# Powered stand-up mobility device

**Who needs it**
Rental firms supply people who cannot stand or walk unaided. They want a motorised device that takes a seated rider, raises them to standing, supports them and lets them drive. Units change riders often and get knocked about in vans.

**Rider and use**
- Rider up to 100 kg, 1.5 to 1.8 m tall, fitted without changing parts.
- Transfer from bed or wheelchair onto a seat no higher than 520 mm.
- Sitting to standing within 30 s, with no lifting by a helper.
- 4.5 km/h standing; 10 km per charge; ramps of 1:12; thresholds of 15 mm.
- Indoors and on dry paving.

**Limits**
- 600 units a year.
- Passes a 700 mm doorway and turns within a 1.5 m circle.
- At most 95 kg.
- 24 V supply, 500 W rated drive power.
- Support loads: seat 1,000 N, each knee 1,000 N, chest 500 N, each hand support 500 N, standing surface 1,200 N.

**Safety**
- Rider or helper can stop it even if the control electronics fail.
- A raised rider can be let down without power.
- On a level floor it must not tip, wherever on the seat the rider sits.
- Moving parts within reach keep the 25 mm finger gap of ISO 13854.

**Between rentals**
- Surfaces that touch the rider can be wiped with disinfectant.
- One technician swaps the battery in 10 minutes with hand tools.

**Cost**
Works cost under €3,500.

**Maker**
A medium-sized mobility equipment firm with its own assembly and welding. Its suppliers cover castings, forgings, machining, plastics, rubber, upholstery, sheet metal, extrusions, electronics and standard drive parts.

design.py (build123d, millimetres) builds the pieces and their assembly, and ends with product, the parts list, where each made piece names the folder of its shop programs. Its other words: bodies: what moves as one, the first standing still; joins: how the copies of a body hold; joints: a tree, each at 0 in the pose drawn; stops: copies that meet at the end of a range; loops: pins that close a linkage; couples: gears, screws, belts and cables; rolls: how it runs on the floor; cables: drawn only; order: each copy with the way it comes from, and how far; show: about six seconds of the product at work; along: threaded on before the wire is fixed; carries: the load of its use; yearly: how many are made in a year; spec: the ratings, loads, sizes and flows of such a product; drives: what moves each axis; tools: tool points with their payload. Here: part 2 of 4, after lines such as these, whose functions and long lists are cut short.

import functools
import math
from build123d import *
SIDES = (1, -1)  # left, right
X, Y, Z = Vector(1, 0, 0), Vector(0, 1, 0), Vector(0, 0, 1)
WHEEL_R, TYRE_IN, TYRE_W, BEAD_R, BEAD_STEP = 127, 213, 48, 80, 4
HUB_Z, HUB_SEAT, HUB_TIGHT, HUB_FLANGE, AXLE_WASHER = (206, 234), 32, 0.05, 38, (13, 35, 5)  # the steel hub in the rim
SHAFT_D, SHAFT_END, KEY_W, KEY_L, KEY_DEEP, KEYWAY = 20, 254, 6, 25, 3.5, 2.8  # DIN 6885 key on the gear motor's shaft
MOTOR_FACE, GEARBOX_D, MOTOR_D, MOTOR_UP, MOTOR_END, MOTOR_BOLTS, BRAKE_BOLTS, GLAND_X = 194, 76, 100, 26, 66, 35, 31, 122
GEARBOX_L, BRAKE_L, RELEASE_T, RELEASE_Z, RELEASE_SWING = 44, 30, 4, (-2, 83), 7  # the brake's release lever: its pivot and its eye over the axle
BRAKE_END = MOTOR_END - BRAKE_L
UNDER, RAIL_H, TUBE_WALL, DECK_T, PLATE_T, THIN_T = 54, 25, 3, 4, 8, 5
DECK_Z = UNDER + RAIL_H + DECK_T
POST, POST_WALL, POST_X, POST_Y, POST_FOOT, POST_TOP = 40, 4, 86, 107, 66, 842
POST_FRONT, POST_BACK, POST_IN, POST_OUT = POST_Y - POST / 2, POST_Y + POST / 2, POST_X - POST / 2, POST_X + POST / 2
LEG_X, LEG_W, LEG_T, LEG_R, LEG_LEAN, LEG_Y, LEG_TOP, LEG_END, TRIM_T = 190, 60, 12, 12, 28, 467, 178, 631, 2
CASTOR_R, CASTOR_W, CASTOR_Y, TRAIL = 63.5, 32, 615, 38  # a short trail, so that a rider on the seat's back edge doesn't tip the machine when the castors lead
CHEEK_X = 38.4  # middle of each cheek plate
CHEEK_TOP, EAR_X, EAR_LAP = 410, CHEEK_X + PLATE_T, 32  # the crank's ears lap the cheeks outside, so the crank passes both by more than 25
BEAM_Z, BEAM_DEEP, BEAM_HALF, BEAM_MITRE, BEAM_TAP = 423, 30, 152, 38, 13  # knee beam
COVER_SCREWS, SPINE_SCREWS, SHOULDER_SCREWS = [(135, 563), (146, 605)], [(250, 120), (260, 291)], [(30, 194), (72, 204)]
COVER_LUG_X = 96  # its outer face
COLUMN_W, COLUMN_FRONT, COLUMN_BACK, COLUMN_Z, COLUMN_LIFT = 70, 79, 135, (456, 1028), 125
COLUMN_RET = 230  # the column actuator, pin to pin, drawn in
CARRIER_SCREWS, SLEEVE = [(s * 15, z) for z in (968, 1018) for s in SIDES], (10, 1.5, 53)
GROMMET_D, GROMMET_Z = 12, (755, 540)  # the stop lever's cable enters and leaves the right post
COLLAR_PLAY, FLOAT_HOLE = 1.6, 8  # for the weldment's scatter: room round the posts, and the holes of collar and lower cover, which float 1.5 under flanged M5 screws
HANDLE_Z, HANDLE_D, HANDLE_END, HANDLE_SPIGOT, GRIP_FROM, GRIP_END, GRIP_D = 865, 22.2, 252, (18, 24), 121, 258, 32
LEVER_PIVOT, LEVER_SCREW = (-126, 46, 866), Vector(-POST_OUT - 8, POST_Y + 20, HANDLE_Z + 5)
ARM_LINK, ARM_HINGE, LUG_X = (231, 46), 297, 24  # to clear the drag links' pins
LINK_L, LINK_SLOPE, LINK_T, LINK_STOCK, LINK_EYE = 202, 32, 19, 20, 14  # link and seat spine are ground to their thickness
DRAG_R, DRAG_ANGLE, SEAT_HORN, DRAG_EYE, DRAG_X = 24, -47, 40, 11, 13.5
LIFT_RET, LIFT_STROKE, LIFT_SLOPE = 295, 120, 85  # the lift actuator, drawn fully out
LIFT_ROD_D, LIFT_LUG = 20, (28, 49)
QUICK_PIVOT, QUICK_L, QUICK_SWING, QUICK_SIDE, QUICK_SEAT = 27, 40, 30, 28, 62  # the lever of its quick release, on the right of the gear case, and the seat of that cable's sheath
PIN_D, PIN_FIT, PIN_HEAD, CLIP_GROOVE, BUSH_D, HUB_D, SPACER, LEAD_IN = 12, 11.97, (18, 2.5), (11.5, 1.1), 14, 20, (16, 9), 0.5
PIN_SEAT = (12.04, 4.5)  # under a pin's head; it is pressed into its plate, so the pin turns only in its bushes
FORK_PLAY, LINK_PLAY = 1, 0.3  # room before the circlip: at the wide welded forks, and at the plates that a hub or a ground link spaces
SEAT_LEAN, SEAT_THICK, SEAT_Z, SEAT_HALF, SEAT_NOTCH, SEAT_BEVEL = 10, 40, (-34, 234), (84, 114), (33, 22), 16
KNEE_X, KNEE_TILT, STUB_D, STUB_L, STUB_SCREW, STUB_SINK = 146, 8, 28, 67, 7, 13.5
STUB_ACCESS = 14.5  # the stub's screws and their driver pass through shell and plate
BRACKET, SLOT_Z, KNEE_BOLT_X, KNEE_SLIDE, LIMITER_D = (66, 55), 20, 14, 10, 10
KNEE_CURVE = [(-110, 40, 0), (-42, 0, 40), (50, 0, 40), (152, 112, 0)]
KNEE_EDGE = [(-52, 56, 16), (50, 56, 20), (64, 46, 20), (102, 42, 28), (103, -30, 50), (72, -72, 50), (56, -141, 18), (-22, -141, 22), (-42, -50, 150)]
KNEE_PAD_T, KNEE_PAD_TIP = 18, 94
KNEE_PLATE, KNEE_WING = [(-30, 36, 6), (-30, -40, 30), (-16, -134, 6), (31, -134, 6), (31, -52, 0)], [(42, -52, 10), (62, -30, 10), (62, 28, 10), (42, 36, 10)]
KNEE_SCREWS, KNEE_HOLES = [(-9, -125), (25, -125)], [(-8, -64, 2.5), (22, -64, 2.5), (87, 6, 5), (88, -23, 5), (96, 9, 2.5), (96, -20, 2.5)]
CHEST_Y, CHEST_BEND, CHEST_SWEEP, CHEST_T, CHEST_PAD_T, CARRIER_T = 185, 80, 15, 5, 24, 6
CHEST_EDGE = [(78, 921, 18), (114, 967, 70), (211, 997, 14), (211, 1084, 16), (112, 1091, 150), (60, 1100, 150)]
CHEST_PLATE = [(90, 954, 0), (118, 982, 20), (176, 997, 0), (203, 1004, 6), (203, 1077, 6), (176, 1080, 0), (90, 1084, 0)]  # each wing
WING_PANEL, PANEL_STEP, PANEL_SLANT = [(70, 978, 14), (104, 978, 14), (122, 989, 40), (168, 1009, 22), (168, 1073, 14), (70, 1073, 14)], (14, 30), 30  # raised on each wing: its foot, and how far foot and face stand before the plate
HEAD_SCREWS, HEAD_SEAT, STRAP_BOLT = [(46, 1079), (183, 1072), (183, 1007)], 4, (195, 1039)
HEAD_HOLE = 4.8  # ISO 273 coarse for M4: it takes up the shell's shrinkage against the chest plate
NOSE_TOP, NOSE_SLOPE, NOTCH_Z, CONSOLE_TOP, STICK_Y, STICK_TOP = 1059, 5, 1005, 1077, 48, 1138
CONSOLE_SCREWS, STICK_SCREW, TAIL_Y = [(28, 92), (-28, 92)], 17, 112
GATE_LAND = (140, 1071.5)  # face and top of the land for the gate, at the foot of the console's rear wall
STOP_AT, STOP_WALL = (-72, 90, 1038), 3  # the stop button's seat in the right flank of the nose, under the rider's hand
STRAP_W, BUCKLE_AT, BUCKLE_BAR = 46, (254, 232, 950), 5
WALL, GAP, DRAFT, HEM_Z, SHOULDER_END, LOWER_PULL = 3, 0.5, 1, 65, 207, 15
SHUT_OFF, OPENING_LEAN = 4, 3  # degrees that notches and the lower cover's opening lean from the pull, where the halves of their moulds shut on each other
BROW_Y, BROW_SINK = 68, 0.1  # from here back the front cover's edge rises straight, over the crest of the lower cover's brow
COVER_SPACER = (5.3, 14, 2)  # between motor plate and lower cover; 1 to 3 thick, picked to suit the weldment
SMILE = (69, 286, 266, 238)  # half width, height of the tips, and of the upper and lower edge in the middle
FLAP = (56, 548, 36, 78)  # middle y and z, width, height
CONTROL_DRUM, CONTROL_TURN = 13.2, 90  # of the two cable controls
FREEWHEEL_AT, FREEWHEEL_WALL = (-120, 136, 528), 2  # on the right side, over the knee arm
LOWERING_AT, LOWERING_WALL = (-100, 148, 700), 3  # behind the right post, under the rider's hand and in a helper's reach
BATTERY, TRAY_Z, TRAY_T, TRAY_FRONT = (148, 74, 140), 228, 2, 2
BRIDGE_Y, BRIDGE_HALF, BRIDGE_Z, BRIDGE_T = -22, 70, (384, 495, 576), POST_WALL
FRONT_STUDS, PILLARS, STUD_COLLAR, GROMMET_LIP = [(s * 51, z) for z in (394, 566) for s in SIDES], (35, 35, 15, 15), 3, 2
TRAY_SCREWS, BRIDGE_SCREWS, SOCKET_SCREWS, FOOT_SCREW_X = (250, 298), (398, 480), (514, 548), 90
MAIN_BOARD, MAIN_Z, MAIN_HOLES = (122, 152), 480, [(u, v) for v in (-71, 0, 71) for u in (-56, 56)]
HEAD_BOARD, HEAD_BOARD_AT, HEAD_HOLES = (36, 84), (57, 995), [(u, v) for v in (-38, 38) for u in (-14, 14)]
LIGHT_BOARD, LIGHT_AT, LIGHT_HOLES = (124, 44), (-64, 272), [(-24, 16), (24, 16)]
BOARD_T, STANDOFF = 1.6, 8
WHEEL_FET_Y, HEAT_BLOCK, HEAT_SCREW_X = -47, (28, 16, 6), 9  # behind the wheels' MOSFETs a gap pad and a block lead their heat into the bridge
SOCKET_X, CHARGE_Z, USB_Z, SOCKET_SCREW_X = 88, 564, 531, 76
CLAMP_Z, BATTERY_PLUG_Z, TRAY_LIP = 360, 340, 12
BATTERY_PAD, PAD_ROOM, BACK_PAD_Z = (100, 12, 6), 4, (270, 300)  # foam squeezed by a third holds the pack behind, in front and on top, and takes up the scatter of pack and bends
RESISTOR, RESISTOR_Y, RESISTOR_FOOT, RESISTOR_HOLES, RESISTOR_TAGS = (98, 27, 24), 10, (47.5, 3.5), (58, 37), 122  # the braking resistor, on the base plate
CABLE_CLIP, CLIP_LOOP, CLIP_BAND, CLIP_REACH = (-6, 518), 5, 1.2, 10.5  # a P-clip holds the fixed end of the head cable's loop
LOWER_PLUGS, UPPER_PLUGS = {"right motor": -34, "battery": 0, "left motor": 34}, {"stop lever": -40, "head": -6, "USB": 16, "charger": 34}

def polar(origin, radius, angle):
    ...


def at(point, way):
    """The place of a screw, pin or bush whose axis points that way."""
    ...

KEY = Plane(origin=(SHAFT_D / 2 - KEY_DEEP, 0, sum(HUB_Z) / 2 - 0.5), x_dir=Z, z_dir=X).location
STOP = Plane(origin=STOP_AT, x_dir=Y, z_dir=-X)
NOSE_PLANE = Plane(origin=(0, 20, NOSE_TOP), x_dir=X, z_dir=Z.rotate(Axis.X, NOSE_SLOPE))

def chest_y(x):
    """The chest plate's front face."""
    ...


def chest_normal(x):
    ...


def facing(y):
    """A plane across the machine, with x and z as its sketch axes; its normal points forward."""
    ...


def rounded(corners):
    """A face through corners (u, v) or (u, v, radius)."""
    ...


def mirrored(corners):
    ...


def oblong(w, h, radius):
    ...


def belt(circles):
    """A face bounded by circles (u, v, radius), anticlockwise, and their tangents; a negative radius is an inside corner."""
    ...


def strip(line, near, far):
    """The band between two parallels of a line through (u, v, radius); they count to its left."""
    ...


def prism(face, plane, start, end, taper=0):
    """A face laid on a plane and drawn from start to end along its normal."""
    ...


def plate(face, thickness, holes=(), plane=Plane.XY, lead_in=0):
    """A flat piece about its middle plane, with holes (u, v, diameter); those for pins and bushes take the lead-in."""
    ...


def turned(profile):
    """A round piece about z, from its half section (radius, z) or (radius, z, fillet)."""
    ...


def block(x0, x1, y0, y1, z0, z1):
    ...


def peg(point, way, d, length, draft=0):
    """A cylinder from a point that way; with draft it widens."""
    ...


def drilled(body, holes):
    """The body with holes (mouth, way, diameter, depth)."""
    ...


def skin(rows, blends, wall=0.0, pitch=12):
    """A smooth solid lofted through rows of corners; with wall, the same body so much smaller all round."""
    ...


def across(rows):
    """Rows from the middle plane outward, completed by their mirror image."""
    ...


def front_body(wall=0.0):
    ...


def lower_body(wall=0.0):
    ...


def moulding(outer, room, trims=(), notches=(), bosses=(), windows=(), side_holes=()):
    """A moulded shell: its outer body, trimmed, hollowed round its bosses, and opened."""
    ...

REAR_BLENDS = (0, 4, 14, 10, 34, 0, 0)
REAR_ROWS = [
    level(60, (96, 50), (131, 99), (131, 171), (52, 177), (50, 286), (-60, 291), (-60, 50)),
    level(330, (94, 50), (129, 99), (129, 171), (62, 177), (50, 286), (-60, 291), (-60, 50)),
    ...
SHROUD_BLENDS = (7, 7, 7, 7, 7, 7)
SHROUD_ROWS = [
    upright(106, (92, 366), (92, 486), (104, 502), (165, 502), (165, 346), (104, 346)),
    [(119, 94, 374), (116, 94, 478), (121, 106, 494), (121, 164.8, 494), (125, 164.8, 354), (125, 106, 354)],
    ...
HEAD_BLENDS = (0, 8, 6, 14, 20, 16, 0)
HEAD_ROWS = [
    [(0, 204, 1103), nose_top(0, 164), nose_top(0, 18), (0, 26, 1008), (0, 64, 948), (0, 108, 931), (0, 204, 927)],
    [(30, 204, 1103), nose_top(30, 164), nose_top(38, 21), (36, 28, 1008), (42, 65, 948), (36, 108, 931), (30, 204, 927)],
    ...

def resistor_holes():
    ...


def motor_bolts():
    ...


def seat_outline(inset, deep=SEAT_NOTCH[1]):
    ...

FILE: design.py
def make_seat_pad():
    with BuildPart() as pad:
        add(prism(seat_outline(0.01), facing(0), 2 + SEAT_BEVEL, 2 + SEAT_THICK, 3))
        add(prism(seat_outline(0.01), facing(0), 2 + SEAT_BEVEL, THIN_T - 1, 26))
        fillet(pad.edges().group_by(Axis.Y)[0], 11)
        add(peg((0, -SEAT_THICK - 2 - 520 + 5, -100), Z.rotate(Axis.X, -0.5), 1040, 500), mode=Mode.SUBTRACT)  # dished
    return pad.part


def pin_play(grip):
    return FORK_PLAY if grip > SHORT_GRIP else LINK_PLAY


def pin_section(grip):
    r, groove, start, head, high = PIN_FIT / 2, CLIP_GROOVE[0] / 2, grip + pin_play(grip), PIN_HEAD[0] / 2, PIN_HEAD[1]
    stop = start + CLIP_GROOVE[1]
    end, seat, length = stop + 1.4, PIN_SEAT[0] / 2, PIN_SEAT[1]
    return [(0, -high), (head - 0.5, -high), (head, 0.5 - high), (head, 0), (seat, 0, LEAD_IN), (seat, length), (r, length + LEAD_IN), (r, start), (groove, start), (groove, stop), (r, stop), (r, end - 0.5), (r - 0.5, end), (0, end)]


EAR_GRIP, LONG_GRIP, LUG_GRIP, SHORT_GRIP = 2 * EAR_X + PLATE_T, 2 * CHEEK_X + PLATE_T, 2 * LUG_X + PLATE_T, 2 * DRAG_X + THIN_T


def make_ear_pin():
    return turned(pin_section(EAR_GRIP))


def make_cheek_pin():
    return turned(pin_section(LONG_GRIP))


def make_lug_pin():
    return turned(pin_section(LUG_GRIP))


def make_link_pin():
    return turned(pin_section(SHORT_GRIP))


def make_spacer():
    return plate(Circle(SPACER[0] / 2).face(), SPACER[1], [(0, 0, PIN_D + 0.2)])


# ---------------------------------------------------------------- Knee supports
def stub_holes():
    return [((0, STUB_L, s * STUB_SCREW), -Y, 6.6, STUB_L + 2) for s in SIDES]


def make_knee_stub():
    with BuildPart() as stub:
        add(peg((0, -5, 0), Y, STUB_D, STUB_L + 5))
        split(bisect_by=Plane(origin=(0, 0, 0), z_dir=Y.rotate(Axis.X, -KNEE_TILT)))
    return drilled(stub.part, stub_holes())


def make_knee_bracket():
    with BuildPart() as bracket:
        with BuildSketch(facing(0)):
            RectangleRounded(*BRACKET, 4)
            with Locations((0, SLOT_Z), (0, -SLOT_Z)):
                SlotCenterToCenter(2 * (KNEE_BOLT_X + KNEE_SLIDE) - 0.5, 5.5, mode=Mode.SUBTRACT)
        extrude(amount=THIN_T)
        with Locations(*[at((0, 0, s * STUB_SCREW), Y) for s in SIDES]):
            CounterSinkHole(3.3, STUB_SINK / 2, counter_sink_angle=90)
    return bracket.part


def knee_band(side, near, far, beyond=0):
    """What lies between two parallels of the shell's front face; its ends may run on beyond the shell."""
    first, *bends, last = KNEE_CURVE
    ends = [Vector(end[:2]) + (Vector(end[:2]) - Vector(bend[:2])).normalized() * beyond for end, bend in ((first, bends[0]), (last, bends[-1]))]
    curve = [(side * u, v, r) for u, v, r in ((ends[0].X, ends[0].Y, 0), *bends, (ends[1].X, ends[1].Y, 0))][::side]
    return prism(strip(curve, near, far), Plane.XY, -220, 140)


def knee_edge(side, grow, tip=200):
    return grown([(side * min(u, tip), v, r) for u, v, r in KNEE_EDGE], grow)


def knee_bolts():
    return [(u * KNEE_BOLT_X, v * SLOT_Z) for v in SIDES for u in SIDES]


def stub_access():
    return prism(belt([(0, s * STUB_SCREW, STUB_ACCESS / 2) for s in SIDES]), facing(0), 5, -15)


def knee_shell(side):
    holes = [*[(*bolt, LIMITER_D + 0.3) for bolt in knee_bolts()], *[(side * u, v, 4.5) for u, v in KNEE_SCREWS], *[(side * u, v, d) for u, v, d in KNEE_HOLES]]
    with BuildPart() as shell:
        add(prism(knee_edge(side, 0.01), facing(0), -90, 10, DRAFT))
        add(knee_band(side, 0, WALL), mode=Mode.INTERSECT)
        add(stub_access(), mode=Mode.SUBTRACT)
    return drilled(shell.part, [((u, -5, v), Y, d, 100) for u, v, d in holes])


def make_knee_shell_left():
    return knee_shell(1)


def make_knee_shell_right():
    return knee_shell(-1)


def knee_wing(side):
    """The plane of the shell's outer wing; u runs outward from the bend."""
    bend, tip = (Vector(side * u, v) for u, v, _ in KNEE_CURVE[-2:])
    return Plane(origin=bend, x_dir=tip - bend, z_dir=(tip - bend).cross(Z))


def knee_plate_room(side):
    """The plate's outline, seen from the front."""
    wing = [(KNEE_CURVE[-2][0] + u * abs(knee_wing(side).x_dir.X), v, r) for u, v, r in KNEE_WING]
    return grown([(side * u, v, r) for u, v, r in (*KNEE_PLATE, *wing)], 1.5)


def knee_plate(side):  # bears the knee in the shell's place
    top, low = KNEE_PLATE[0][1], KNEE_PLATE[-1][1]
    with BuildPart() as backing:
        add(prism(rounded([(side * u, v, r) for u, v, r in ((68, top, 0), *KNEE_PLATE, (68, low, 0))]), facing(0), 0, -40))
        add(prism(rounded([(0, low, 0), *KNEE_WING, (0, top, 0)]), knee_wing(side), -20, 20))
        add(knee_band(side, WALL, WALL + THIN_T), mode=Mode.INTERSECT)
        add(stub_access(), mode=Mode.SUBTRACT)
    return drilled(backing.part, [((side * u, WALL, v), Y, d, THIN_T) for d, spots in ((5, knee_bolts()), (4, KNEE_SCREWS)) for u, v in spots])


def make_knee_plate_left():
    return knee_plate(1)


def make_knee_plate_right():
    return knee_plate(-1)


def cushion(edge, band, front, radius):
    """A foam pad on a curved backing: drafted, with its free edge rounded."""
    with BuildPart() as pad:
        add(prism(edge, facing(front), 0, -110, 1.5))
        add(band, mode=Mode.INTERSECT)
        skin_faces = [face for face in pad.faces() if face.normal_at().Y > 0.4]
        fillet([e for face in skin_faces for e in face.edges() if sum(e in other.edges() for other in skin_faces) == 1], radius)
    return pad.part


def knee_pad_forms(side):
    """The pad's body, and the pocket in which the plate lies."""
    return cushion(knee_edge(side, 6, KNEE_PAD_TIP), knee_band(side, 1, WALL + KNEE_PAD_T), 0, 7), prism(knee_plate_room(side), facing(0), 0, -70, 0.6) & knee_band(side, -4, WALL + THIN_T)


def knee_pad(side):
    body, pocket = knee_pad_forms(side)
    with BuildPart() as pad:
        add(body)
        add([knee_band(side, -6, WALL), pocket], mode=Mode.SUBTRACT)
    return pad.part


def make_knee_pad_left():
    return knee_pad(1)


def make_knee_pad_right():
    return knee_pad(-1)


# ---------------------------------------------------------------- Covers
def smile(grow):
    """The light's outline, grown all round."""
    half, tips, upper, lower = SMILE
    tip = 9
    centre = (half - tip, tips - tip)
    upper_r = (centre[0] ** 2 + (centre[1] - upper) ** 2 - tip ** 2) / (2 * (centre[1] - upper + tip))
    lower_r = (centre[0] ** 2 + (centre[1] - lower) ** 2 - tip ** 2) / (2 * (centre[1] - lower - tip))
    touch = [polar(centre, tip + grow, math.degrees(math.atan2(way * (z - centre[1]), -way * centre[0]))) for z, way in ((upper + upper_r, 1), (lower + lower_r, -1))]
    with BuildSketch() as sketch:
        with BuildLine():
            ThreePointArc((-touch[0][0], touch[0][1]), (0, upper + grow), touch[0])
            ThreePointArc((-touch[1][0], touch[1][1]), (0, lower - grow), touch[1])
            for s in SIDES:
                ThreePointArc((s * touch[0][0], touch[0][1]), polar((s * centre[0], centre[1]), tip + grow, 90 - s * 45), (s * touch[1][0], touch[1][1]))
        make_face()
    return sketch.face()


def flap_window(grow, start=70, end=190):
    y, z, w, h = FLAP
    return prism(rounded([(y + u * (w / 2 + grow) - v * 3, z + v * (h / 2 + grow), 7 + grow) for u, v in ((-1, -1), (1, -1), (1, 1), (-1, 1))]), Plane.YZ, start, end)


def boss(point, way, d, bore, length=40):
    """A drafted screw boss whose face lies at a point, and which runs that way into the wall, cored all the way."""
    return peg(point, way, d, length, 0.7) - peg(Vector(point) - way, way, bore + 0.02, length + 2, -0.55)


def cup(point, way, d, hole, floor=2.5, length=40):
    """A sunk screw seat whose foot lies at a point: its body, and the hollow that is open to the outside."""
    seat = Vector(point) + way * floor
    return peg(point, way, d + 4.5, length, DRAFT), peg(seat, way, d, length, DRAFT) + peg(Vector(point) - way * 2, way, hole, floor + 3)


def pillar_feet():
    return [Vector(x, BRIDGE_Y - GROMMET_LIP - STUD_COLLAR - length, z) for (x, z), length in zip(FRONT_STUDS, PILLARS)]


def front_cover_forms():
    bosses = [boss(foot, -Y, 9, 5) for foot in pillar_feet()]
    bosses += [boss((x, LIGHT_AT[0] - BOARD_T, LIGHT_AT[1] + z), -Y, 5.8, 2.3) for x, z in LIGHT_HOLES]
    corner = (COLUMN_W / 2 + 3, COLUMN_FRONT - 3)  # of the notch for the column
    brow = section(lower_body(BROW_SINK - GAP), facing(BROW_Y)).face()
    relief = extrude(brow, POST_FRONT - BROW_Y, dir=Y.rotate(Axis.X, SHUT_OFF))
    return dict(outer=front_body(), room=front_body(WALL), bosses=bosses, side_holes=[flap_window(0)],
                trims=[block(-400, 400, POST_FRONT - GAP, 500, 0, 900) + prism(rounded(mirrored([corner, polar(corner, 100, 90 - SHUT_OFF)])), Plane.XY, 640, 900), lower_body(-GAP), relief],
                windows=[prism(smile(0), facing(0), 70, 130)])


def make_front_cover():
    return moulding(**front_cover_forms())


def make_light_lens():
    with BuildPart() as lens:
        add(prism(smile(-0.2), facing(0), 50, 130) & front_body())
        add(prism(smile(3), facing(0), 50, 130) & front_body(WALL + 0.04))  # glued behind the cover
        add(front_body(WALL + 1.4), mode=Mode.SUBTRACT)
    return lens.part


def make_flap():
    with BuildPart() as flap:
        add(flap_window(-0.6) & front_body())
        cap = peg((SOCKET_X + 3, FLAP[0], CHARGE_Z), X, 20, 30, DRAFT) - peg((SOCKET_X + 2, FLAP[0], CHARGE_Z), X, 15.3, 32, -0.55)  # stretches over the charging socket's thread
        add((front_body(WALL - 0.5) & block(60, 200, 0, 120, 480, 620)) - cap, mode=Mode.SUBTRACT)
    return flap.part


def between_wheels(wall):
    """The room between the lower cover's end walls, which lean in along its pull."""
    pull = Z.rotate(Axis.X, LOWER_PULL)
    return prism(rounded(mirrored([(SHOULDER_END - wall + 4, -220), (SHOULDER_END - wall - 4, 220)])), Plane(origin=(0, 54, 213), x_dir=X, z_dir=X.cross(pull)), -400, 400)


def lower_room():
    with BuildPart() as room:
        add(lower_body(WALL))
        add(between_wheels(WALL), mode=Mode.INTERSECT)
        ends = room.faces().sort_by(Axis.X)
        fillet([edge for end in (ends[0], ends[-1]) for edge in end.edges().sort_by(Axis.Z)[1:]], WALL / 2)
    return room.part


def lower_cover_forms():
    opening = prism(rounded(mirrored([(66, -84, 36), (109, -41, 46), (121, 60, 0), (123, 400, 0)])), Plane.XY, HEM_Z - 5, 400, OPENING_LEAN)  # under the front and rear covers
    axle, reach = (0, WHEEL_R), 58
    arch = belt([(*axle, reach), *[(*polar(polar(axle, s * reach, LOWER_PULL + s * SHUT_OFF), 200, LOWER_PULL + s * SHUT_OFF - 90), 0) for s in SIDES[::-1]]])  # behind the wheel
    return dict(outer=lower_body() & between_wheels(0), room=lower_room(),
                trims=[block(-400, 400, -400, 400, -100, HEM_Z) + block(-400, 400, POST_BACK - 20, 400, -100, DECK_Z + 1), opening, prism(arch, Plane.YZ, -400, 400)])


def shoulder_holes():
    return [((s * (SHOULDER_END + 2), y, z), -s * X, FLOAT_HOLE, 8) for s in SIDES for y, z in SHOULDER_SCREWS]


def make_lower_cover():
    return drilled(moulding(**lower_cover_forms()), shoulder_holes())


@functools.cache
def rear_body(wall=0.0):
    return skin(REAR_ROWS, REAR_BLENDS, wall, 16) + skin(SHROUD_ROWS, SHROUD_BLENDS, wall, 4.5)


def rear_seats():
    return [(COVER_LUG_X, y, z) for y, z in COVER_SCREWS] + [(CHEEK_X + PLATE_T / 2, y, z) for y, z in SPINE_SCREWS]


def rear_cover_forms(side):
    seats = [cup(foot, X, 8.2, 4.5, length=30) for foot in rear_seats()]
    sill = (CHEEK_X + 6, 356)  # of the way for cheeks and crank
    trim = block(-200, 0.3, -100, 500, 0, 800) + prism(rounded([polar(sill, -100, SHUT_OFF), sill, (sill[0], 800), (-100, 800)]), facing(0), 0, -500)
    notch = block(-200, 400, -100, POST_FRONT + GAP, 0, 800) + block(-200, 400, -100, 500, 0, DECK_Z + GAP) + block(-200, POST_OUT + 1, 0, COLUMN_BACK + 3, 590, 800)  # for front cover, footplate and post
    bosses, windows = [body for body, _ in seats], [hollow for _, hollow in seats]
    if side < 0:
        pad, seat = cup((-FREEWHEEL_AT[0] - FREEWHEEL_WALL, *FREEWHEEL_AT[1:]), X, 22, 16.2, FREEWHEEL_WALL)  # for the freewheel control
        bosses, windows = [*bosses, pad], [*windows, seat]
        notch += block(-200, POST_X + 4, 0, POST_BACK + 12, 590, 800)  # behind the post for the lowering cable
    forms = dict(outer=rear_body(), room=rear_body(WALL), trims=[trim], notches=[notch, lower_body(-GAP)], bosses=bosses, windows=windows,
                 side_holes=[peg((KNEE_X, POST_BACK + BEAM_DEEP, BEAM_Z + 0.8), Y, STUB_D + 2, 200, 0.6)])
    return forms if side > 0 else {name: [mirror(s, Plane.YZ) for s in v] if isinstance(v, list) else mirror(v, Plane.YZ) for name, v in forms.items()}


def make_rear_cover_left():
    return moulding(**rear_cover_forms(1))


def make_rear_cover_right():
    return moulding(**rear_cover_forms(-1))


# ---------------------------------------------------------------- Head
def chest_band(near, far, radius=2 * CHEST_T):
    """What lies between two parallels of the chest plate's front face."""
    return prism(strip([(-330, chest_y(330), 0), (-CHEST_BEND, CHEST_Y, radius), (CHEST_BEND, CHEST_Y, radius), (330, chest_y(330), 0)], near, far), Plane.XY, 800, 1250)


def grown(corners, by):
    """An outline that is so much larger all round."""
    with BuildSketch() as sketch:
        add(rounded(corners))
        offset(amount=by)
    return sketch.face()


def chest_wing(side):
    """The plane of a wing of the chest plate; u counts from the bend."""
    return Plane(origin=(side * CHEST_BEND, CHEST_Y, 0), x_dir=X.rotate(Axis.Z, side * CHEST_SWEEP), z_dir=chest_normal(side * 200))


def on_wing(side, corners):
    return [(side * (x - CHEST_BEND) / math.cos(math.radians(CHEST_SWEEP)), z, r) for x, z, r in corners]


def wing_panel(side, wall):
    with BuildPart() as panel:
        add(prism(grown(on_wing(side, WING_PANEL), 0.01 - wall / math.cos(math.radians(PANEL_SLANT))), chest_wing(side), PANEL_STEP[0], PANEL_STEP[1] - wall, PANEL_SLANT))
        fillet(panel.faces().filter_by(chest_wing(side)).sort_by(Axis.Y)[0].edges(), WALL - wall / 2)
    return panel.part


@functools.cache
def head_body(wall=0.0):
    with BuildPart() as head:
        add(skin(across(HEAD_ROWS), HEAD_BLENDS, wall, 6))
        add([wing_panel(s, wall) for s in SIDES])
        if not wall:
            fillet(head.edges(Select.NEW), WALL / 2)
        with BuildPart(mode=Mode.SUBTRACT) as recess:  # under the visor
            for y, half, top in ((COLUMN_FRONT - 5 + wall, 39 + wall, NOTCH_Z - 2 + wall), (10 + wall, 56 + wall, NOTCH_Z + 4 + wall)):
                with BuildSketch(facing(y)):
                    add(rounded(mirrored([(half, 880, 0), (half, top, 6 + wall)])))
            loft()
            if not wall:
                fillet(recess.faces().sort_by(Axis.Y)[-1].edges().sort_by(Axis.Z)[1:], WALL / 2)
        if wall:  # inside, round the recess's rim
            fillet([edge for edge in head.edges(Select.NEW) if edge.center().Y < COLUMN_FRONT - 5], WALL / 2)
    return head.part


def on_chest(x, z):
    return Vector(x, chest_y(x), z), chest_normal(x)


def head_screws():
    return [on_chest(s * x, z)[0] for x, z in HEAD_SCREWS for s in SIDES]


def strap_bolts():
    return [on_chest(s * STRAP_BOLT[0], STRAP_BOLT[1]) for s in SIDES]


def head_shell_forms():
    bosses = [peg(foot + Y * 6, -Y, 13, 46, 0.7) for foot in head_screws()] + [block(seat.X - 4, seat.X + 4, seat.Y - 8, seat.Y + 4, seat.Z, seat.Z + 2) for seat in console_screws()]
    windows = [peg(foot - Y * HEAD_SEAT, -Y, 8.4, 42, 0.7) + peg(foot + Y * 3, -Y, HEAD_HOLE, 10) for foot in head_screws()]
    notches = [prism(rounded(mirrored([(COLUMN_W / 2 + 2, COLUMN_FRONT - 9, 0), (COLUMN_W / 2 + 4.5, 300, 0)])), Plane.XY, 800, NOTCH_Z - 4),  # for the column and the straps
               *[chest_band(-3.5, 5) & block(*span, 0, 400, STRAP_BOLT[1] - 24, STRAP_BOLT[1] + 24) for span in ((186, 300), (-300, -186))]]
    stop_pad, stop_seat = STOP * prism(rounded([(-40, -14), (13, -13), (13, 13), (-40, 14)]), Plane.XY, -STOP_WALL, 8), STOP * (peg((0, 0, 0), Z, 21, 200, DRAFT) + peg((0, 0, 1), -Z, 16.2, STOP_WALL + 3))
    return dict(outer=head_body(), room=head_body(WALL), trims=[chest_band(0, 200)], notches=notches, bosses=[*bosses, stop_pad], windows=windows, side_holes=[peg((0, STICK_Y, NOSE_TOP - 8), Z, 36, 160), stop_seat])


def nose_holes():
    return [*[(seat + Z * (WALL + 2), -Z, 3.4, WALL + 3) for seat in console_screws()], (on_nose(0, TAIL_Y), -NOSE_PLANE.z_dir, 16, WALL + 1)]


def make_head_shell():
    return drilled(moulding(**head_shell_forms()), nose_holes())


def make_chest_carrier():
    line = mirrored([(-COLUMN_W / 2, CHEST_Y, 0), (-COLUMN_W / 2, COLUMN_BACK, 2 * CARRIER_T)])
    return drilled(prism(strip(line, 0, CARRIER_T), Plane.XY, 956, 1032), [((x, COLUMN_BACK, z), Y, 6, CARRIER_T) for x, z in CARRIER_SCREWS])


def head_standoffs():
    return [Vector(HEAD_BOARD_AT[0] + u, CHEST_Y, HEAD_BOARD_AT[1] + v) for u, v in HEAD_HOLES]


def chest_centre():
    low, top = CHEST_PLATE[0][1], CHEST_PLATE[-1][1]
    return [(CHEST_BEND + 3, low, 0), (CHEST_BEND + 3, top, 0), (70, top, 0), (56, top + 3, 0)]


def chest_blank():
    with BuildPart() as blank:
        add(prism(rounded(mirrored(chest_centre())), facing(CHEST_Y), -20, 5))
        for s in SIDES:
            corners = [(CHEST_BEND - 3, CHEST_PLATE[0][1], 0), *CHEST_PLATE, (CHEST_BEND - 3, CHEST_PLATE[-1][1], 0)]
            add(prism(rounded(on_wing(s, corners)), chest_wing(s), -20, 5))
        add(chest_band(0, CHEST_T), mode=Mode.INTERSECT)
    return blank.part


def chest_holes():
    return [(foot - Y, Y, 4, CHEST_T + 2) for foot in head_screws()] + [(foot, -way, 5, CHEST_T) for foot, way in strap_bolts()] + [(foot, Y, 3, CHEST_T) for foot in head_standoffs()]


def make_chest_plate():
    return drilled(chest_blank(), chest_holes())


def make_chest_pad():
    with BuildPart() as pad:
        add(cushion(rounded(mirrored(CHEST_EDGE)), chest_band(-2, CHEST_PAD_T, 160), CHEST_Y - 4, 8))
        add(chest_band(-6, 0), mode=Mode.SUBTRACT)
        add(prism(grown(mirrored([*CHEST_PLATE, *chest_centre()[2:]]), 2), facing(CHEST_Y - 2), 0, -60, 1) & chest_band(-3, CHEST_T), mode=Mode.SUBTRACT)  # the plate lies sunk in it
    return pad.part

def console_body(wall):
    with BuildPart() as body:
        add(prism(grown([(0, 24, 300), (52, 28, 18), (65, 96, 80), (58, 142, 24), (-58, 142, 24), (-65, 96, 80), (-52, 28, 18)], 0.01 - wall), Plane.XY, NOSE_TOP - 4, CONSOLE_TOP - wall, 8))
        fillet(body.edges().group_by(Axis.Z)[-1], 6 - wall)
    return body.part


def stick_screws():
    return [(u * STICK_SCREW, STICK_Y + v * STICK_SCREW) for u, v in ((1, 0.6), (-1, 0.6), (1, -0.6), (-1, -0.6))]


def on_nose(x, y, up=0):
    return NOSE_PLANE.from_local_coords((x, y - 20, up))


def console_screws():
    """Each bears on a level seat under the nose's top."""
    return [Vector(x, y, on_nose(x, y - 5, -WALL).Z) for x, y in CONSOLE_SCREWS]


def console_forms():
    bosses = [peg((x, y, CONSOLE_TOP - 10), Z, 6, 10, DRAFT) for x, y in stick_screws()]
    bosses += [peg(seat, Z, 6.2, 16, DRAFT) - peg((seat.X, seat.Y, CONSOLE_TOP - 2.4), -Z, 2.2, 16, 0.6) for seat in console_screws()]
    windows = [peg((0, STICK_Y, CONSOLE_TOP - 4), Z, 33, 10, DRAFT), *[peg((x, y, CONSOLE_TOP - 10.5), Z, 2.2, 12, 0.6) for x, y in stick_screws()], block(-9, 9, TAIL_Y - 2, TAIL_Y + 2, CONSOLE_TOP - 4, CONSOLE_TOP + 5)]
    land = block(-3, 3, GATE_LAND[0] - 2, GATE_LAND[0], NOSE_TOP, GATE_LAND[1])
    return dict(outer=console_body(0) + land, room=console_body(2.4), bosses=bosses, windows=windows, trims=[NOSE_PLANE * block(-200, 200, -100, 250, -90, 0)])


def make_console():
    return moulding(**console_forms())


TRAY_HALF, TRAY_BACK, TRAY_TOP = BATTERY[0] / 2 + 0.5 + TRAY_T, TRAY_FRONT + BATTERY[1] + PAD_ROOM + TRAY_T, 310


def tray_holes():
    return [((s * FOOT_SCREW_X, POST_FRONT, z), -Y, 5, TRAY_T) for s in SIDES for z in TRAY_SCREWS]


def make_battery_tray():
    under, front, bend = TRAY_Z - TRAY_T, TRAY_FRONT - TRAY_T, 2 * TRAY_T
    with BuildPart() as tray:
        add(prism(strip([(-TRAY_HALF, TRAY_TOP, 0), (-TRAY_HALF, under, bend), (TRAY_HALF, under, bend), (TRAY_HALF, TRAY_TOP, 0)], 0, TRAY_T), facing(0), -front - 7, 7 - TRAY_BACK))
        add(plate(strip([(front, under + TRAY_LIP, 0), (front, under, bend), (TRAY_BACK, under, bend), (TRAY_BACK, TRAY_TOP, 0)], 0, TRAY_T), 2 * TRAY_HALF - 14, plane=Plane.YZ))
        for s in SIDES:
            foot = [(s * (TRAY_HALF - TRAY_T), 40, 0), (s * (TRAY_HALF - TRAY_T), POST_FRONT, bend), (s * 100, POST_FRONT, 0)]
            add(prism(strip(foot, 0, -s * TRAY_T), Plane.XY, under + 12, TRAY_TOP))
    return drilled(tray.part, tray_holes())


def make_battery_clamp():
    """A hoop round the battery's front with a lip over its top; both bear on it through foam."""
    front, top, bend = TRAY_FRONT - PAD_ROOM - TRAY_T, TRAY_Z + BATTERY[2] + PAD_ROOM + TRAY_T, 2 * TRAY_T
    hoop = mirrored([(-100, POST_FRONT, 0), (TRAY_T - TRAY_HALF, POST_FRONT, bend), (TRAY_T - TRAY_HALF, front + TRAY_T, TRAY_T)])
    with BuildPart() as clamp:
        add(prism(strip(hoop, -TRAY_T, 0), Plane.XY, CLAMP_Z - 8, CLAMP_Z + 6))
        add(plate(strip([(front + 28, top, 0), (front, top, bend), (front, CLAMP_Z - 8, 0)], 0, TRAY_T), 2 * TRAY_HALF - 30, plane=Plane.YZ))
    return drilled(clamp.part, [((s * FOOT_SCREW_X, POST_FRONT, CLAMP_Z), -Y, 5.5, TRAY_T) for s in SIDES])


def make_battery_pad():  # at its free thickness
    return prism(oblong(*BATTERY_PAD[:2], 2), Plane.XY, 0, BATTERY_PAD[2])


def main_standoffs():
    return [Vector(u, BRIDGE_Y, MAIN_Z + v) for u, v in MAIN_HOLES]


def heat_blocks():
    return [Vector(LOWER_PLUGS[f"{name} motor"], BRIDGE_Y, MAIN_Z + WHEEL_FET_Y) for name in ("left", "right")]


def heat_screws():
    return [foot + X * s * HEAT_SCREW_X + Y * BRIDGE_T for foot in heat_blocks() for s in SIDES]


def make_heat_block():
    return plate(oblong(*HEAT_BLOCK[:2], 2), HEAT_BLOCK[2], [(s * HEAT_SCREW_X, 0, 3) for s in SIDES], Plane.XY.offset(HEAT_BLOCK[2] / 2))


def make_gap_pad():  # as squeezed
    return prism(oblong(*HEAT_BLOCK[:2], 2), Plane.XY, HEAT_BLOCK[2], STANDOFF)


def make_board_bridge():
    inner, bend, (low, legs, top) = BRIDGE_HALF - BRIDGE_T, BRIDGE_T, BRIDGE_Z
    half = [(inner, BRIDGE_Y + BRIDGE_T, bend), (inner, POST_FRONT, 2 * bend), (100, POST_FRONT, 0)]
    with BuildPart() as bridge:
        add(prism(strip([(-u, v, r) for u, v, r in half[::-1]] + half, -BRIDGE_T, 0), Plane.XY, low, legs))
        add(prism(rounded(mirrored([(inner - 5, low + 10, 0), (inner - 5, top, 8)])), facing(BRIDGE_Y), -BRIDGE_T, 0))
    holes = [((s * FOOT_SCREW_X, POST_FRONT, z), -Y, 5, BRIDGE_T) for s in SIDES for z in BRIDGE_SCREWS] + [((x, BRIDGE_Y, z), Y, GROMMET_D, BRIDGE_T) for x, z in FRONT_STUDS]
    holes += [*[(foot, Y, 3, BRIDGE_T) for foot in main_standoffs()], ((CABLE_CLIP[0] + CLIP_REACH, BRIDGE_Y, CABLE_CLIP[1]), Y, 4, BRIDGE_T), *[(head, -Y, 3.4, BRIDGE_T) for head in heat_screws()]]
    return drilled(bridge.part, holes)


def make_socket_bracket():
    bracket = prism(strip([(POST_IN + 2, POST_FRONT, 0), (SOCKET_X, POST_FRONT, 2 * TRAY_T), (SOCKET_X, FLAP[0] - 15, 0)], -TRAY_T, 0), Plane.XY, SOCKET_SCREWS[0] - 9, CHARGE_Z + 15)
    return drilled(bracket, [*[((SOCKET_SCREW_X, POST_FRONT, z), -Y, 4.5, TRAY_T) for z in SOCKET_SCREWS], *[((SOCKET_X, FLAP[0], z), -X, d, TRAY_T) for z, d in ((CHARGE_Z, 16.2), (USB_Z, 20.2))]])


def board(size, holes):
    return plate(oblong(*size, 2), BOARD_T, [(*hole, 3.2) for hole in holes], Plane.XY.offset(BOARD_T / 2))


def make_main_board():
    return board(MAIN_BOARD, MAIN_HOLES)


def make_head_board():
    return board(HEAD_BOARD, HEAD_HOLES)


def make_light_board():
    return board(LIGHT_BOARD, LIGHT_HOLES)


# ---------------------------------------------------------------- Bought units
def shaft_section():
    seat = SHAFT_D / 2 - 0.01
    return [(0, 190), (12.5, 190), (12.5, HUB_Z[0]), (seat, HUB_Z[0]), (seat, HUB_Z[1] - 1.5), (seat - 0.5, HUB_Z[1] - 1), (6, HUB_Z[1] - 1), (6, SHAFT_END - 1), (5, SHAFT_END), (0, SHAFT_END)]


def brake_bolts():
    return [(s * BRAKE_BOLTS, MOTOR_UP) for s in SIDES]


def make_gearmotor():  # about the left axle
    flange = MOTOR_FACE - GEARBOX_L
    with BuildPart() as unit:
        add(prism(belt([(-MOTOR_BOLTS, -MOTOR_BOLTS, 11), (MOTOR_BOLTS, -MOTOR_BOLTS, 11), (0, MOTOR_UP, MOTOR_D / 2 + 1)]), Plane.YZ, flange, MOTOR_FACE))  # gearbox: two helical stages between the shaft's two bearings
        add(Plane(origin=(0, 0, MOTOR_UP), z_dir=X) * turned([(0, MOTOR_END), (MOTOR_D / 2, MOTOR_END, 3), (MOTOR_D / 2, MOTOR_END + 16), (MOTOR_D / 2 - 1.5, MOTOR_END + 16), (MOTOR_D / 2 - 1.5, flange), (0, flange)]))
        add(Plane.YZ * turned([(0, MOTOR_FACE), (GEARBOX_D / 2, MOTOR_FACE), (GEARBOX_D / 2, HUB_Z[0] - 3, 1), (21, HUB_Z[0] - 3), (21, HUB_Z[0] - 1, 1), (0, HUB_Z[0] - 1)]))  # pilot, bearing nose and lip seal
        add([peg((MOTOR_END + 9, 0, MOTOR_UP), way, 16, MOTOR_D / 2 + 5) for way in (Y, -Y)])  # brush caps
        add(peg((GLAND_X, 0, MOTOR_UP), Z, 14, MOTOR_D / 2 + 7))  # cable gland
    holes = [((MOTOR_FACE, y, z - WHEEL_R), -X, 8, 14) for y, z in motor_bolts()] + [((MOTOR_END, y, z), X, 4, 12) for y, z in brake_bolts()]
    return drilled(unit.part, [((190, 0, 0), X, 25.1, 30), *holes])


def make_key(edge=0.3):
    with BuildPart() as key:
        with BuildSketch():
            SlotOverall(KEY_L, KEY_W)
        extrude(amount=KEY_W)
        if edge:
            chamfer(key.edges().filter_by(Plane.XY), edge)
    return key.part


def make_drive_shaft():
    with BuildPart() as shaft:
        add(turned(shaft_section()))
        add(KEY * make_key(0), mode=Mode.SUBTRACT)
    return shaft.part


def make_brake():
    end = MOTOR_END
    body = Plane(origin=(0, 0, MOTOR_UP), z_dir=X) * turned([(0, BRAKE_END), (38, BRAKE_END, 2), (38, end - 12), (35, end - 12), (35, end - 6), (38, end - 6), (38, end), (0, end)])
    return drilled(body, [((end, y, z), -X, 4.5, BRAKE_L) for y, z in brake_bolts()])


def make_brake_lever():  # one Bowden cable draws the two levers together: its sheath bears on the right one, its wire is hooked in the left
    pivot, eye = RELEASE_Z
    return plate(belt([(0, pivot + 14, 14), (0, eye, 7)]), RELEASE_T, [(0, eye, 3)], Plane.YZ.offset(BRAKE_END - RELEASE_T / 2))


def cable_control(panel):  # from the panel's front, with its cable's way along y
    back, front = -panel - 10, -panel
    with BuildPart() as control:
        add(turned([(0, back), (16, back, 1), (16, front), (8, front), (8, 7), (4.05, 7), (4.05, front), (0, front)]))
        add(peg((-CONTROL_DRUM, 0, front - 5), Y, 8, 22))
    return control.part


def make_freewheel_control():
    return cable_control(FREEWHEEL_WALL)


def make_lowering_control():
    return cable_control(LOWERING_WALL)


def make_control_handle():  # upright in use; turned back, the yellow one frees the wheels and the red one lets the seat down
    with BuildPart() as handle:
        add(prism(belt([(0, 0, 11), (0, -62, 7)]), Plane.XY, 8, 18))
        fillet(handle.edges().group_by(Axis.Z)[-1], 3)
        add(peg((0, 0, 8), -Z, 8, 9))
    return handle.part


def make_castor_stem():
    under = LEG_TOP - LEG_T
    with BuildPart() as stem:
        add(turned([(0, under - 34), (6, under - 34), (6, under - 11), (22, under - 11, 1), (22, under - 5, 2), (6, under - 5), (6, LEG_TOP - 1), (5, LEG_TOP), (0, LEG_TOP)]))
        with BuildSketch(Plane.XY.offset(under - 5)):
            RegularPolygon(12, 6, major_radius=False)
        extrude(amount=5)
    return stem.part


def make_castor_fork():
    top, half = LEG_TOP - LEG_T - 11, CASTOR_W / 2 + 1
    with BuildPart() as fork:
        add(turned([(0, 131), (half + 6, 131), (half + 6, top - 7), (half + 4.5, top - 7), (half + 4.5, top - 5), (half + 6, top - 5), (half + 6, top, 2), (0, top)]))  # a seam parts the race from the fork
        add(plate(rounded([(0, 131), (40, 131), (34, top - 5, 6), (0, top - 2)]), 2 * half, plane=Plane.YZ))
        for s in SIDES:
            add(prism(belt([(-4, 136, 0), (-4, 100, -24), (TRAIL, CASTOR_R, 13), (30, 141, 9), (-4, 150, 0)]), Plane.YZ, s * half, s * (half + 5)))
            add(Plane(origin=(0, TRAIL, CASTOR_R), z_dir=s * X) * turned([(0, half), (19, half), (19, half + 8, 3), (0, half + 9)]))  # thread guard over the axle bolt
        add(peg((-half, TRAIL, CASTOR_R), X, 8, 2 * half))
        add(plate(rounded([(34, 131), (54, 131, 2), (52, 148, 2), (47, 148), (46, 137), (34, 137)]), 26, plane=Plane.YZ))  # lock pedal
    return drilled(fork.part, [((0, 0, top), -Z, 12.1, 23.5)])


def make_castor_wheel():
    half = CASTOR_W / 2
    side = [(4.03, half + 0.9), (11, half + 0.9), (11, half - 1), (24, half - 1, 2), (27, half - 8, 2), (43, half - 8, 2), (46, half, 1), (CASTOR_R, half, 7)]
    return turned([*side, *[(c[0], -c[1], *c[2:]) for c in side[::-1]]])


def actuator_case(ret, rod, pin, lug, tube_d, motor, gear, can):
    """Rear eye at the origin with its pin along y, the rod along z, the motor toward -x."""
    low, top, off = lug[0] / 2 + 4, ret - rod / 2 - pin / 2 - 8, (tube_d + motor) / 2 + 4
    with BuildPart() as case:
        with BuildSketch(Plane.XY.offset(low)):
            with Locations((-off / 2, 0)):
                SlotCenterToCenter(off, motor + 6)
        extrude(amount=gear)
        fillet(case.edges().group_by(Axis.Z)[0] + case.edges().group_by(Axis.Z)[-1], 2.5)
        add(prism(rounded(mirrored([(lug[0] / 2, -lug[0] / 2, lug[0] / 2 - 0.5), (lug[0] / 2, low + 1, 0)])), Plane.XZ, -lug[1] / 2, lug[1] / 2))
        chamfer([edge for edge in case.edges().filter_by(Plane.XZ) if edge.center().Z < low - 1], 2 * LEAD_IN)
        add([peg((0, 0, low + gear), Z, tube_d, top - low - gear), peg((0, 0, top), -Z, tube_d + 3, 14)])  # tube, and its cap with the wiper
        add(peg((-off, 0, low), -Z, 11, 6))  # cable gland
        add(Pos(-off, 0, low + gear) * turned([(0, 0), (motor / 2, 0), (motor / 2, can, 3), (0, can)]))
    return drilled(case.part, [((0, -lug[1], 0), Y, pin, 2 * lug[1]), ((0, 0, low + gear), Z, rod + 0.3, ret)])


def actuator_rod(length, rod, pin):
    """Its eye at the origin."""
    return drilled(turned([(0, -length), (rod / 2, -length), (rod / 2, rod / 2 - 1), (rod / 2 - 1.5, rod / 2 + 0.5), (0, rod / 2 + 0.5)]), [((0, -rod, 0), Y, pin, 2 * rod)])


def make_lift_actuator():
    with BuildPart() as case:
        add(actuator_case(LIFT_RET, LIFT_ROD_D, PIN_D + 0.1, LIFT_LUG, 38, 44, 45, 92))
        add(block(-QUICK_L - 3, 7 - QUICK_L, 20, QUICK_SIDE + 4, QUICK_SEAT - 8, QUICK_SEAT))  # seat of the release cable's sheath
    return drilled(case.part, [((0, QUICK_SIDE, QUICK_PIVOT), -Y, 8.1, 12), ((2 - QUICK_L, QUICK_SIDE, QUICK_SEAT), -Z, 3, 8)])


def make_quick_release():  # while it is pulled, the screw is free of the worm and runs back against a centrifugal brake
    with BuildPart() as lever:
        add(plate(belt([(0, QUICK_PIVOT, 7), (-QUICK_L, QUICK_PIVOT, 4)]), RELEASE_T, [(-QUICK_L, QUICK_PIVOT, 3)], facing(QUICK_SIDE)))
        add(peg((0, QUICK_SIDE, QUICK_PIVOT), -Y, 8, 12))
    return lever.part


def make_lift_rod():  # its eye takes two bushes
    eye = plate(Circle(LINK_EYE).face(), LINK_T, [(0, 0, BUSH_D)], Plane.XZ, LEAD_IN)
    with BuildPart() as rod:
        add(eye)
        add(peg((0, 0, 3 - LINK_EYE), -Z, LIFT_ROD_D, LIFT_RET - 60 - LINK_EYE))
    return rod.part


def make_column_actuator():
    return actuator_case(COLUMN_RET, 20, 6.2, (20, 20), 30, 33, 30, 58)


def make_column_rod():
    return actuator_rod(COLUMN_RET - 14 - 30, 20, 6.2)


def make_battery():
    with BuildPart() as pack:
        Box(*BATTERY, align=(Align.CENTER, Align.MIN, Align.MIN))
        fillet(pack.edges(), 4)
        with Locations((0, -4, BATTERY_PLUG_Z - TRAY_Z)):
            Box(18, 8, 10)  # XT60 socket
    return pack.part


def make_braking_resistor():
    length, width, height = RESISTOR
    with BuildPart() as resistor:
        add(prism(rounded(mirrored([(width / 2, 0, 0), (width / 2, height, 4)])), Plane.YZ, -length / 2, length / 2))
        add([block(-length / 2, length / 2, s * (width / 2 - 2), s * width / 2, z, z + 1.5) for s in SIDES for z in (7, 10.5, 14, 17.5)], mode=Mode.SUBTRACT)  # ribs
        add(prism(oblong(RESISTOR_HOLES[0] + 12, RESISTOR_FOOT[0], 2), Plane.XY, 0, RESISTOR_FOOT[1]))
        add(peg((-RESISTOR_TAGS / 2, 0, height / 2), X, 4, RESISTOR_TAGS))  # terminals, under heat-shrink sleeves
    return drilled(resistor.part, [((x, y, 0), Z, 4.4, RESISTOR_FOOT[1]) for x, y in resistor_holes()])


def panel_nut(d, flats, high, panel=0):
    with BuildPart() as nut:
        with BuildSketch(Plane.XY.offset(panel)):
            RegularPolygon(flats / 2, 6, major_radius=False)
            Circle(d / 2, mode=Mode.SUBTRACT)
        extrude(amount=high)
    return nut.part


def make_charging_socket():  # GX16, from the panel's back
    with BuildPart() as socket:
        add(turned([(0, -7.5), (8, -7.5), (8, -2.5), (9.5, -2.5), (9.5, 0), (8, 0), (8, 11.5), (6.4, 11.5), (6.4, 1), (5.6, 1), (5.6, 10.5), (0, 10.5)]))
        add([peg((*polar((0, 0), 3.4, 120 * k), -12), Z, 2, 5) for k in range(3)])
        add([peg((*polar((0, 0), 3.4, 120 * k), 11), -Z, 2.2, 9) for k in range(3)], mode=Mode.SUBTRACT)  # sunk female contacts
    return socket.part


def make_usb_socket():  # from the panel's front
    with BuildPart() as socket:
        add(turned([(0, -24), (10, -24), (10, 0), (12, 0), (12, 3, 1), (0, 3)]))
        add(block(-6.25, 6.25, -2.6, 2.6, -8, 3), mode=Mode.SUBTRACT)  # USB-A
    return socket.part


def make_stop_button():  # from the panel's front
    return turned([(0, -9.5), (8, -9.5), (8, 0), (10, 0), (10, 5, 1.2), (6.71, 5), (6.71, 0), (0, 0)])


def make_stop_head():
    return turned([(0, 4.2), (6.56, 4.2), (6.56, 13), (15, 13, 1.5), (15, 27, 7), (0, 27)])


def make_stop_nut():
    with BuildPart() as nut:
        add(turned([(8, -STOP_WALL - 4), (10, -STOP_WALL - 4), (10, -STOP_WALL), (8, -STOP_WALL)]))
        with PolarLocations(10, 12):
            Cylinder(1, 16, mode=Mode.SUBTRACT)
    return nut.part


def make_stop_contacts():
    with BuildPart() as contacts:
        add(prism(oblong(20, 20, 2), Plane.XY, -15.5, -9.5))
        with Locations((-4.4, 0, -21.75), (4.4, 0, -21.75)):
            Box(8.5, 17.8, 12.5)
        with Locations((0, 0, -31)):
            with GridLocations(8.8, 13.3, 2, 2):
                Box(2.8, 0.5, 6)  # solder tabs
    return contacts.part


def make_grip():
    r, start, end = GRIP_D / 2, GRIP_FROM - POST_OUT, GRIP_END - POST_OUT
    return turned([(HANDLE_D / 2 - 0.4, start), (r, start, 2), (r, start + 8, 2), (r - 2, start + 12, 6), (r, start + 60, 300), (r - 1, end - 16, 20), (r + 0.5, end - 10, 5), (r - 0.5, end, 5), (0, end), (0, HANDLE_END - POST_OUT), (HANDLE_D / 2 - 0.4, HANDLE_END - POST_OUT)])


def make_lever_base():
    x, y, z = LEVER_PIVOT
    with BuildPart() as base:
        add(peg((-POST_OUT - 1.5, POST_Y, HANDLE_Z), -X, 31, 13))
        add(prism(rounded([(-POST_OUT - 1.5, POST_Y - 8), (-POST_OUT - 1.5, y - 9, 6), (x - 12, y - 9, 5), (x - 12, y + 11, 4), (-POST_OUT - 14, y + 24, 5), (-POST_OUT - 14, POST_Y - 8)]), Plane.XY, z - 8, z + 8))
        add(block(x - 20, x + 8, y - 20, y + 18, z - 5.2, z + 5.2), mode=Mode.SUBTRACT)
        add(peg((x, y, z - 8), Z, 5, 16))
        add(block(LEVER_SCREW.X - 6.5, LEVER_SCREW.X + 6.5, POST_Y, LEVER_SCREW.Y + 6, HANDLE_Z - 8, LEVER_SCREW.Z))  # ears of the clamp
        add(block(LEVER_SCREW.X - 7, LEVER_SCREW.X + 7, POST_Y, LEVER_SCREW.Y + 7, HANDLE_Z - 0.75, HANDLE_Z + 0.75), mode=Mode.SUBTRACT)
    return drilled(base.part, [((-POST_OUT, POST_Y, HANDLE_Z), -X, HANDLE_D, 16), (LEVER_SCREW, -Z, 5.5, 5), (LEVER_SCREW, -Z, 5, 14)])


def make_lever_blade():
    x, y, z = LEVER_PIVOT
    blade = rounded([(x + 6, y - 7, 5), (x + 6, y + 7, 5), (x - 32, y + 8, 30), (x - 60, y, 40), (x - 88, y - 4, 3), (x - 86, y - 16, 3), (x - 58, y - 11, 30), (x - 32, y - 4, 20)])  # pulled, it still leaves 25 for the fingers on the grip
    return drilled(prism(blade, Plane.XY, z - 5, z + 5), [((x, y, z - 5), Z, 5.1, 10)])


def make_joystick_base():  # from the console's top
    with BuildPart() as base:
        add(prism(oblong(42, 38, 8), Plane.XY, 0, 1.5))
        add(peg((0, 0, 0), -Z, 32, 30))
        Sphere(13.05, mode=Mode.SUBTRACT)
    return drilled(base.part, [((x, y - STICK_Y, 0), Z, 3.2, 2) for x, y in stick_screws()])


def make_joystick_gimbal():
    with BuildPart() as ring:
        Sphere(13)
        Sphere(9.05, mode=Mode.SUBTRACT)
        add(block(-14, 14, -14, 14, -7, -1), mode=Mode.INTERSECT)
    return ring.part


def make_joystick():
    top = STICK_TOP - CONSOLE_TOP
    with BuildPart() as stick:
        Sphere(9)
        add(turned([(0, 5), (7, 5), (13, 7.5), (18.5, 11, 1), (11, 15, 1), (16.5, 18.5, 1), (11, 21.5), (22, 22.5, 1), (17, 28, 6), (6, 38, 3), (8.2, top, 3), (0, top)]))  # boot, skirt and knob
    return stick.part


def make_keypad():  # membrane keys
    with BuildPart() as pad:
        add(prism(oblong(88, 54, 8), Plane.XY, 0, 0.8))
        with BuildSketch(Plane.XY.offset(0.8)):
            with Locations(*[(s * 32, v) for s in SIDES for v in (-13, 11)], (0, 17)):
                Circle(6.5)
        extrude(amount=0.8, taper=30)
    return pad.part


def make_display():
    return prism(oblong(40, 26, 2), Plane.XY, 0, 1.6)


def strap(side):
    """Webbing from its anchor on the wing, twisted down to the buckle."""
    (foot, way), (x, y, z), half = on_chest(*STRAP_BOLT), BUCKLE_AT, STRAP_W / 2
    along = Z.cross(way)
    root = foot + along * 21 + way * 1.5
    edges = [(root - Z * half, root + Z * half), (root + along * 8 - Z * half, root + along * 9 + Z * (half - 1)), ((238, 219, 1012), (241, 232, 1051)), ((245, 212, 997), (247, 244, 1018)),
             ((x - 2, y - half, z + 28), (x - 2, y + half - 2, z + 34)), ((x, y - half, z + 14), (x, y + half, z + 14)), ((x, y - half, z - 1), (x, y + half, z - 1))]
    middles, wires = [(Vector(a) + Vector(b)) / 2 for a, b in edges], []
    for k, (a, b) in enumerate(edges):
        a, b = Vector(a), Vector(b)
        thick = (middles[min(k + 1, len(edges) - 1)] - middles[max(k - 1, 0)]).cross(b - a).normalized()
        wires.append(Wire.make_polygon([a - thick, b - thick, b + thick, a + thick]))
    with BuildPart() as webbing:
        add(Solid.make_loft(wires))
        add(prism(rounded([(-8, -half, 5), (22, -half), (22, half), (-8, half, 5)]), Plane(origin=foot, x_dir=along, z_dir=way), 0, 3))
        add(peg((x, y - half - 0.2, z - BUCKLE_BAR), Y, BUCKLE_BAR + 4.4, STRAP_W + 0.4))  # sewn eye
        add([peg(foot, way, 5.5, 3), peg((x, y - half - 1, z - BUCKLE_BAR), Y, BUCKLE_BAR + 0.4, STRAP_W + 2)], mode=Mode.SUBTRACT)
    return webbing.part if side > 0 else mirror(webbing.part, Plane.YZ)


def make_buckle():  # hangs by its top bar
    half = STRAP_W / 2 + 1
    with BuildPart() as buckle:
        add(plate(strip([(5.5, -3, 0), (13, -18, 40), (9, -62, 0)], 0, 2), 2 * half, plane=Plane.XZ))  # cover
        add(peg((0, -half, -BUCKLE_BAR), Y, BUCKLE_BAR, 2 * half))
        for s in SIDES:
            add(prism(rounded([(-4, 0, 2), (-10, -30, 20), (-5, -82, 2), (7, -82, 2), (14, -20, 30), (4, 3, 2)]), Plane.XZ, s * (half - 0.5), s * (half + 2)))
        add([block(-3, 5, -half, half, -82, -76), peg((-2, -half, -42), Y, 10, 2 * half)])  # belt bar and ratchet spindle
        add(plate(strip([(-4, -40, 0), (-8, -4, 12), (-24, 8, 0)], 0, 3), 2 * half, plane=Plane.XZ))  # release lever
    return buckle.part


# ---------------------------------------------------------------- Standard parts
HEADS = {"ISO4762": {4: 7, 5: 8.5, 6: 10, 8: 13}, "ISO7380": {4: 7.6, 5: 9.5, 6: 10.5}, "ISO7045": {3: 5.6}, "TAPPING": {2.9: 5.5}, "ISO10642": {6: 13.4}, "ISO4017": {5: 8}}


@functools.cache
def screw(name):
    kind, size = name.split()
    d, length = map(float, size.lstrip("M").split("x"))
    r, head = d / 2, HEADS[kind][d] / 2
    high = {"ISO4762": d, "ISO7380": 0.55 * d, "ISO10642": 0, "ISO4017": 0.7 * d}.get(kind, 0.8 * d)
    tip = [(0, -length), (0.2 * r, -length), (r, 0.8 * d - length)] if kind == "TAPPING" else [(0, -length), (0.76 * r, -length), (r, 0.24 * r - length)]
    crown = {"ISO4762": [(r, 0), (head, 0), (head, high, 0.1 * d)], "ISO10642": [(r, r - head), (head, 0)], "ISO4017": [(r, 0), (r, high)]}.get(kind, [(r, 0), (head, 0), (head, 0.3 * high), (0.8 * head, 0.75 * high), (0.45 * head, high)])
    with BuildPart() as part:
        add(turned([*tip, *crown, (0, high)]))
        if kind == "ISO4017":
            add(panel_nut(d / 2, 2 * head, high))
        else:
            with BuildSketch(Plane.XY.offset(high)):
                RegularPolygon((0.4 if kind == "ISO4762" else 0.3) * d, 6, major_radius=False)
            extrude(amount=-0.4 * d, mode=Mode.SUBTRACT)
    return part.part


def lock_nut(d, flats, hexagon, high):
    with BuildPart() as nut:
        add(panel_nut(d, flats, hexagon))
        add(turned([(d / 2, hexagon), (0.47 * flats, hexagon), (0.4 * flats, high), (d / 2, high)]))
    return nut.part


def make_washer():
    bore, outside, thick = AXLE_WASHER
    return turned([(bore / 2, 0), (outside / 2, 0), (outside / 2, thick), (bore / 2, thick)])


def make_bush():
    r, out = PIN_D / 2, BUSH_D / 2 + 0.02  # oversize for a seat of H7
    return turned([(r, -8), (out - 0.2, -8), (out, -7.4), (out, 0), (10, 0), (10, 1), (r, 1, 0.9)])


def make_circlip():
    inner = CLIP_GROOVE[0] / 2
    with BuildPart() as ring:
        with BuildSketch():
            with Locations((0, 0.36)):
                Circle(inner + 1.44)
            with Locations((0, -inner - 0.3)):
                Rectangle(10, 4.4)
            Circle(inner, mode=Mode.SUBTRACT)
            Rectangle(3.3, 12, align=(Align.CENTER, Align.MAX), mode=Mode.SUBTRACT)
            with Locations((-3.35, -6.6), (3.35, -6.6)):
                Circle(0.85, mode=Mode.SUBTRACT)
        extrude(amount=1)
    return ring.part


def hexagon_standoff(d, flats, length, stud):
    """Male-female, its stud pointing down."""
    with BuildPart() as post:
        with BuildSketch():
            RegularPolygon(flats / 2, 6, major_radius=False, rotation=30)
        extrude(amount=length)
        add(peg((0, 0, 0), -Z, d, stud))
        add(peg((0, 0, length), -Z, d, 2 * d), mode=Mode.SUBTRACT)
    return post.part


def make_insert():
    return turned([(2, -8), (2.5, -8), (2.5, 0), (2, 0)])


def make_grommet():
    r, end = GROMMET_D / 2, -POST_WALL - GROMMET_LIP
    return turned([(4, end, 0.4), (r - 0.5, end), (r + 0.7, -POST_WALL - 0.4), (r + 0.7, -POST_WALL), (r, -POST_WALL), (r, 0), (r + 2, 0, 0.8), (r + 2, GROMMET_LIP, 0.8), (4, GROMMET_LIP, 0.4)])


def make_cover_stud():
    """From the pillar's end; its head passes the grommet with a pull of the hand."""
    neck = STUD_COLLAR + BRIDGE_T + 2 * GROMMET_LIP
    with BuildPart() as stud:
        add(turned([(0, -6), (2, -6), (2, STUD_COLLAR), (3.95, STUD_COLLAR), (3.95, neck), (4.6, neck + 0.7), (4.6, neck + 1.5), (2.5, neck + 5), (0, neck + 5)]))
        add(panel_nut(2, 10, STUD_COLLAR))
    return stud.part


def make_cable_clip():
    r, b = CLIP_LOOP / 2 + CLIP_BAND, CLIP_BAND
    with BuildPart() as clip:
        with BuildSketch(Plane.XZ):
            with Locations((0, r)):
                Circle(r)
            Rectangle(CLIP_REACH + 5, 2 * b, align=Align.MIN)
            with Locations((0, r)):
                Circle(r - b, mode=Mode.SUBTRACT)
        extrude(amount=5, both=True)
    return drilled(clip.part, [((CLIP_REACH, 0, 0), Z, 4.4, 2 * b)])


def make_knee_sleeve():  # the knee bolts clamp steel on steel through it
    return turned([(2.65, 0), (LIMITER_D / 2, 0), (LIMITER_D / 2, WALL), (2.65, WALL)])


def make_cover_spacer():
    bore, outside, thick = COVER_SPACER
    return turned([(bore / 2, 0), (outside / 2, 0), (outside / 2, thick), (bore / 2, thick)])
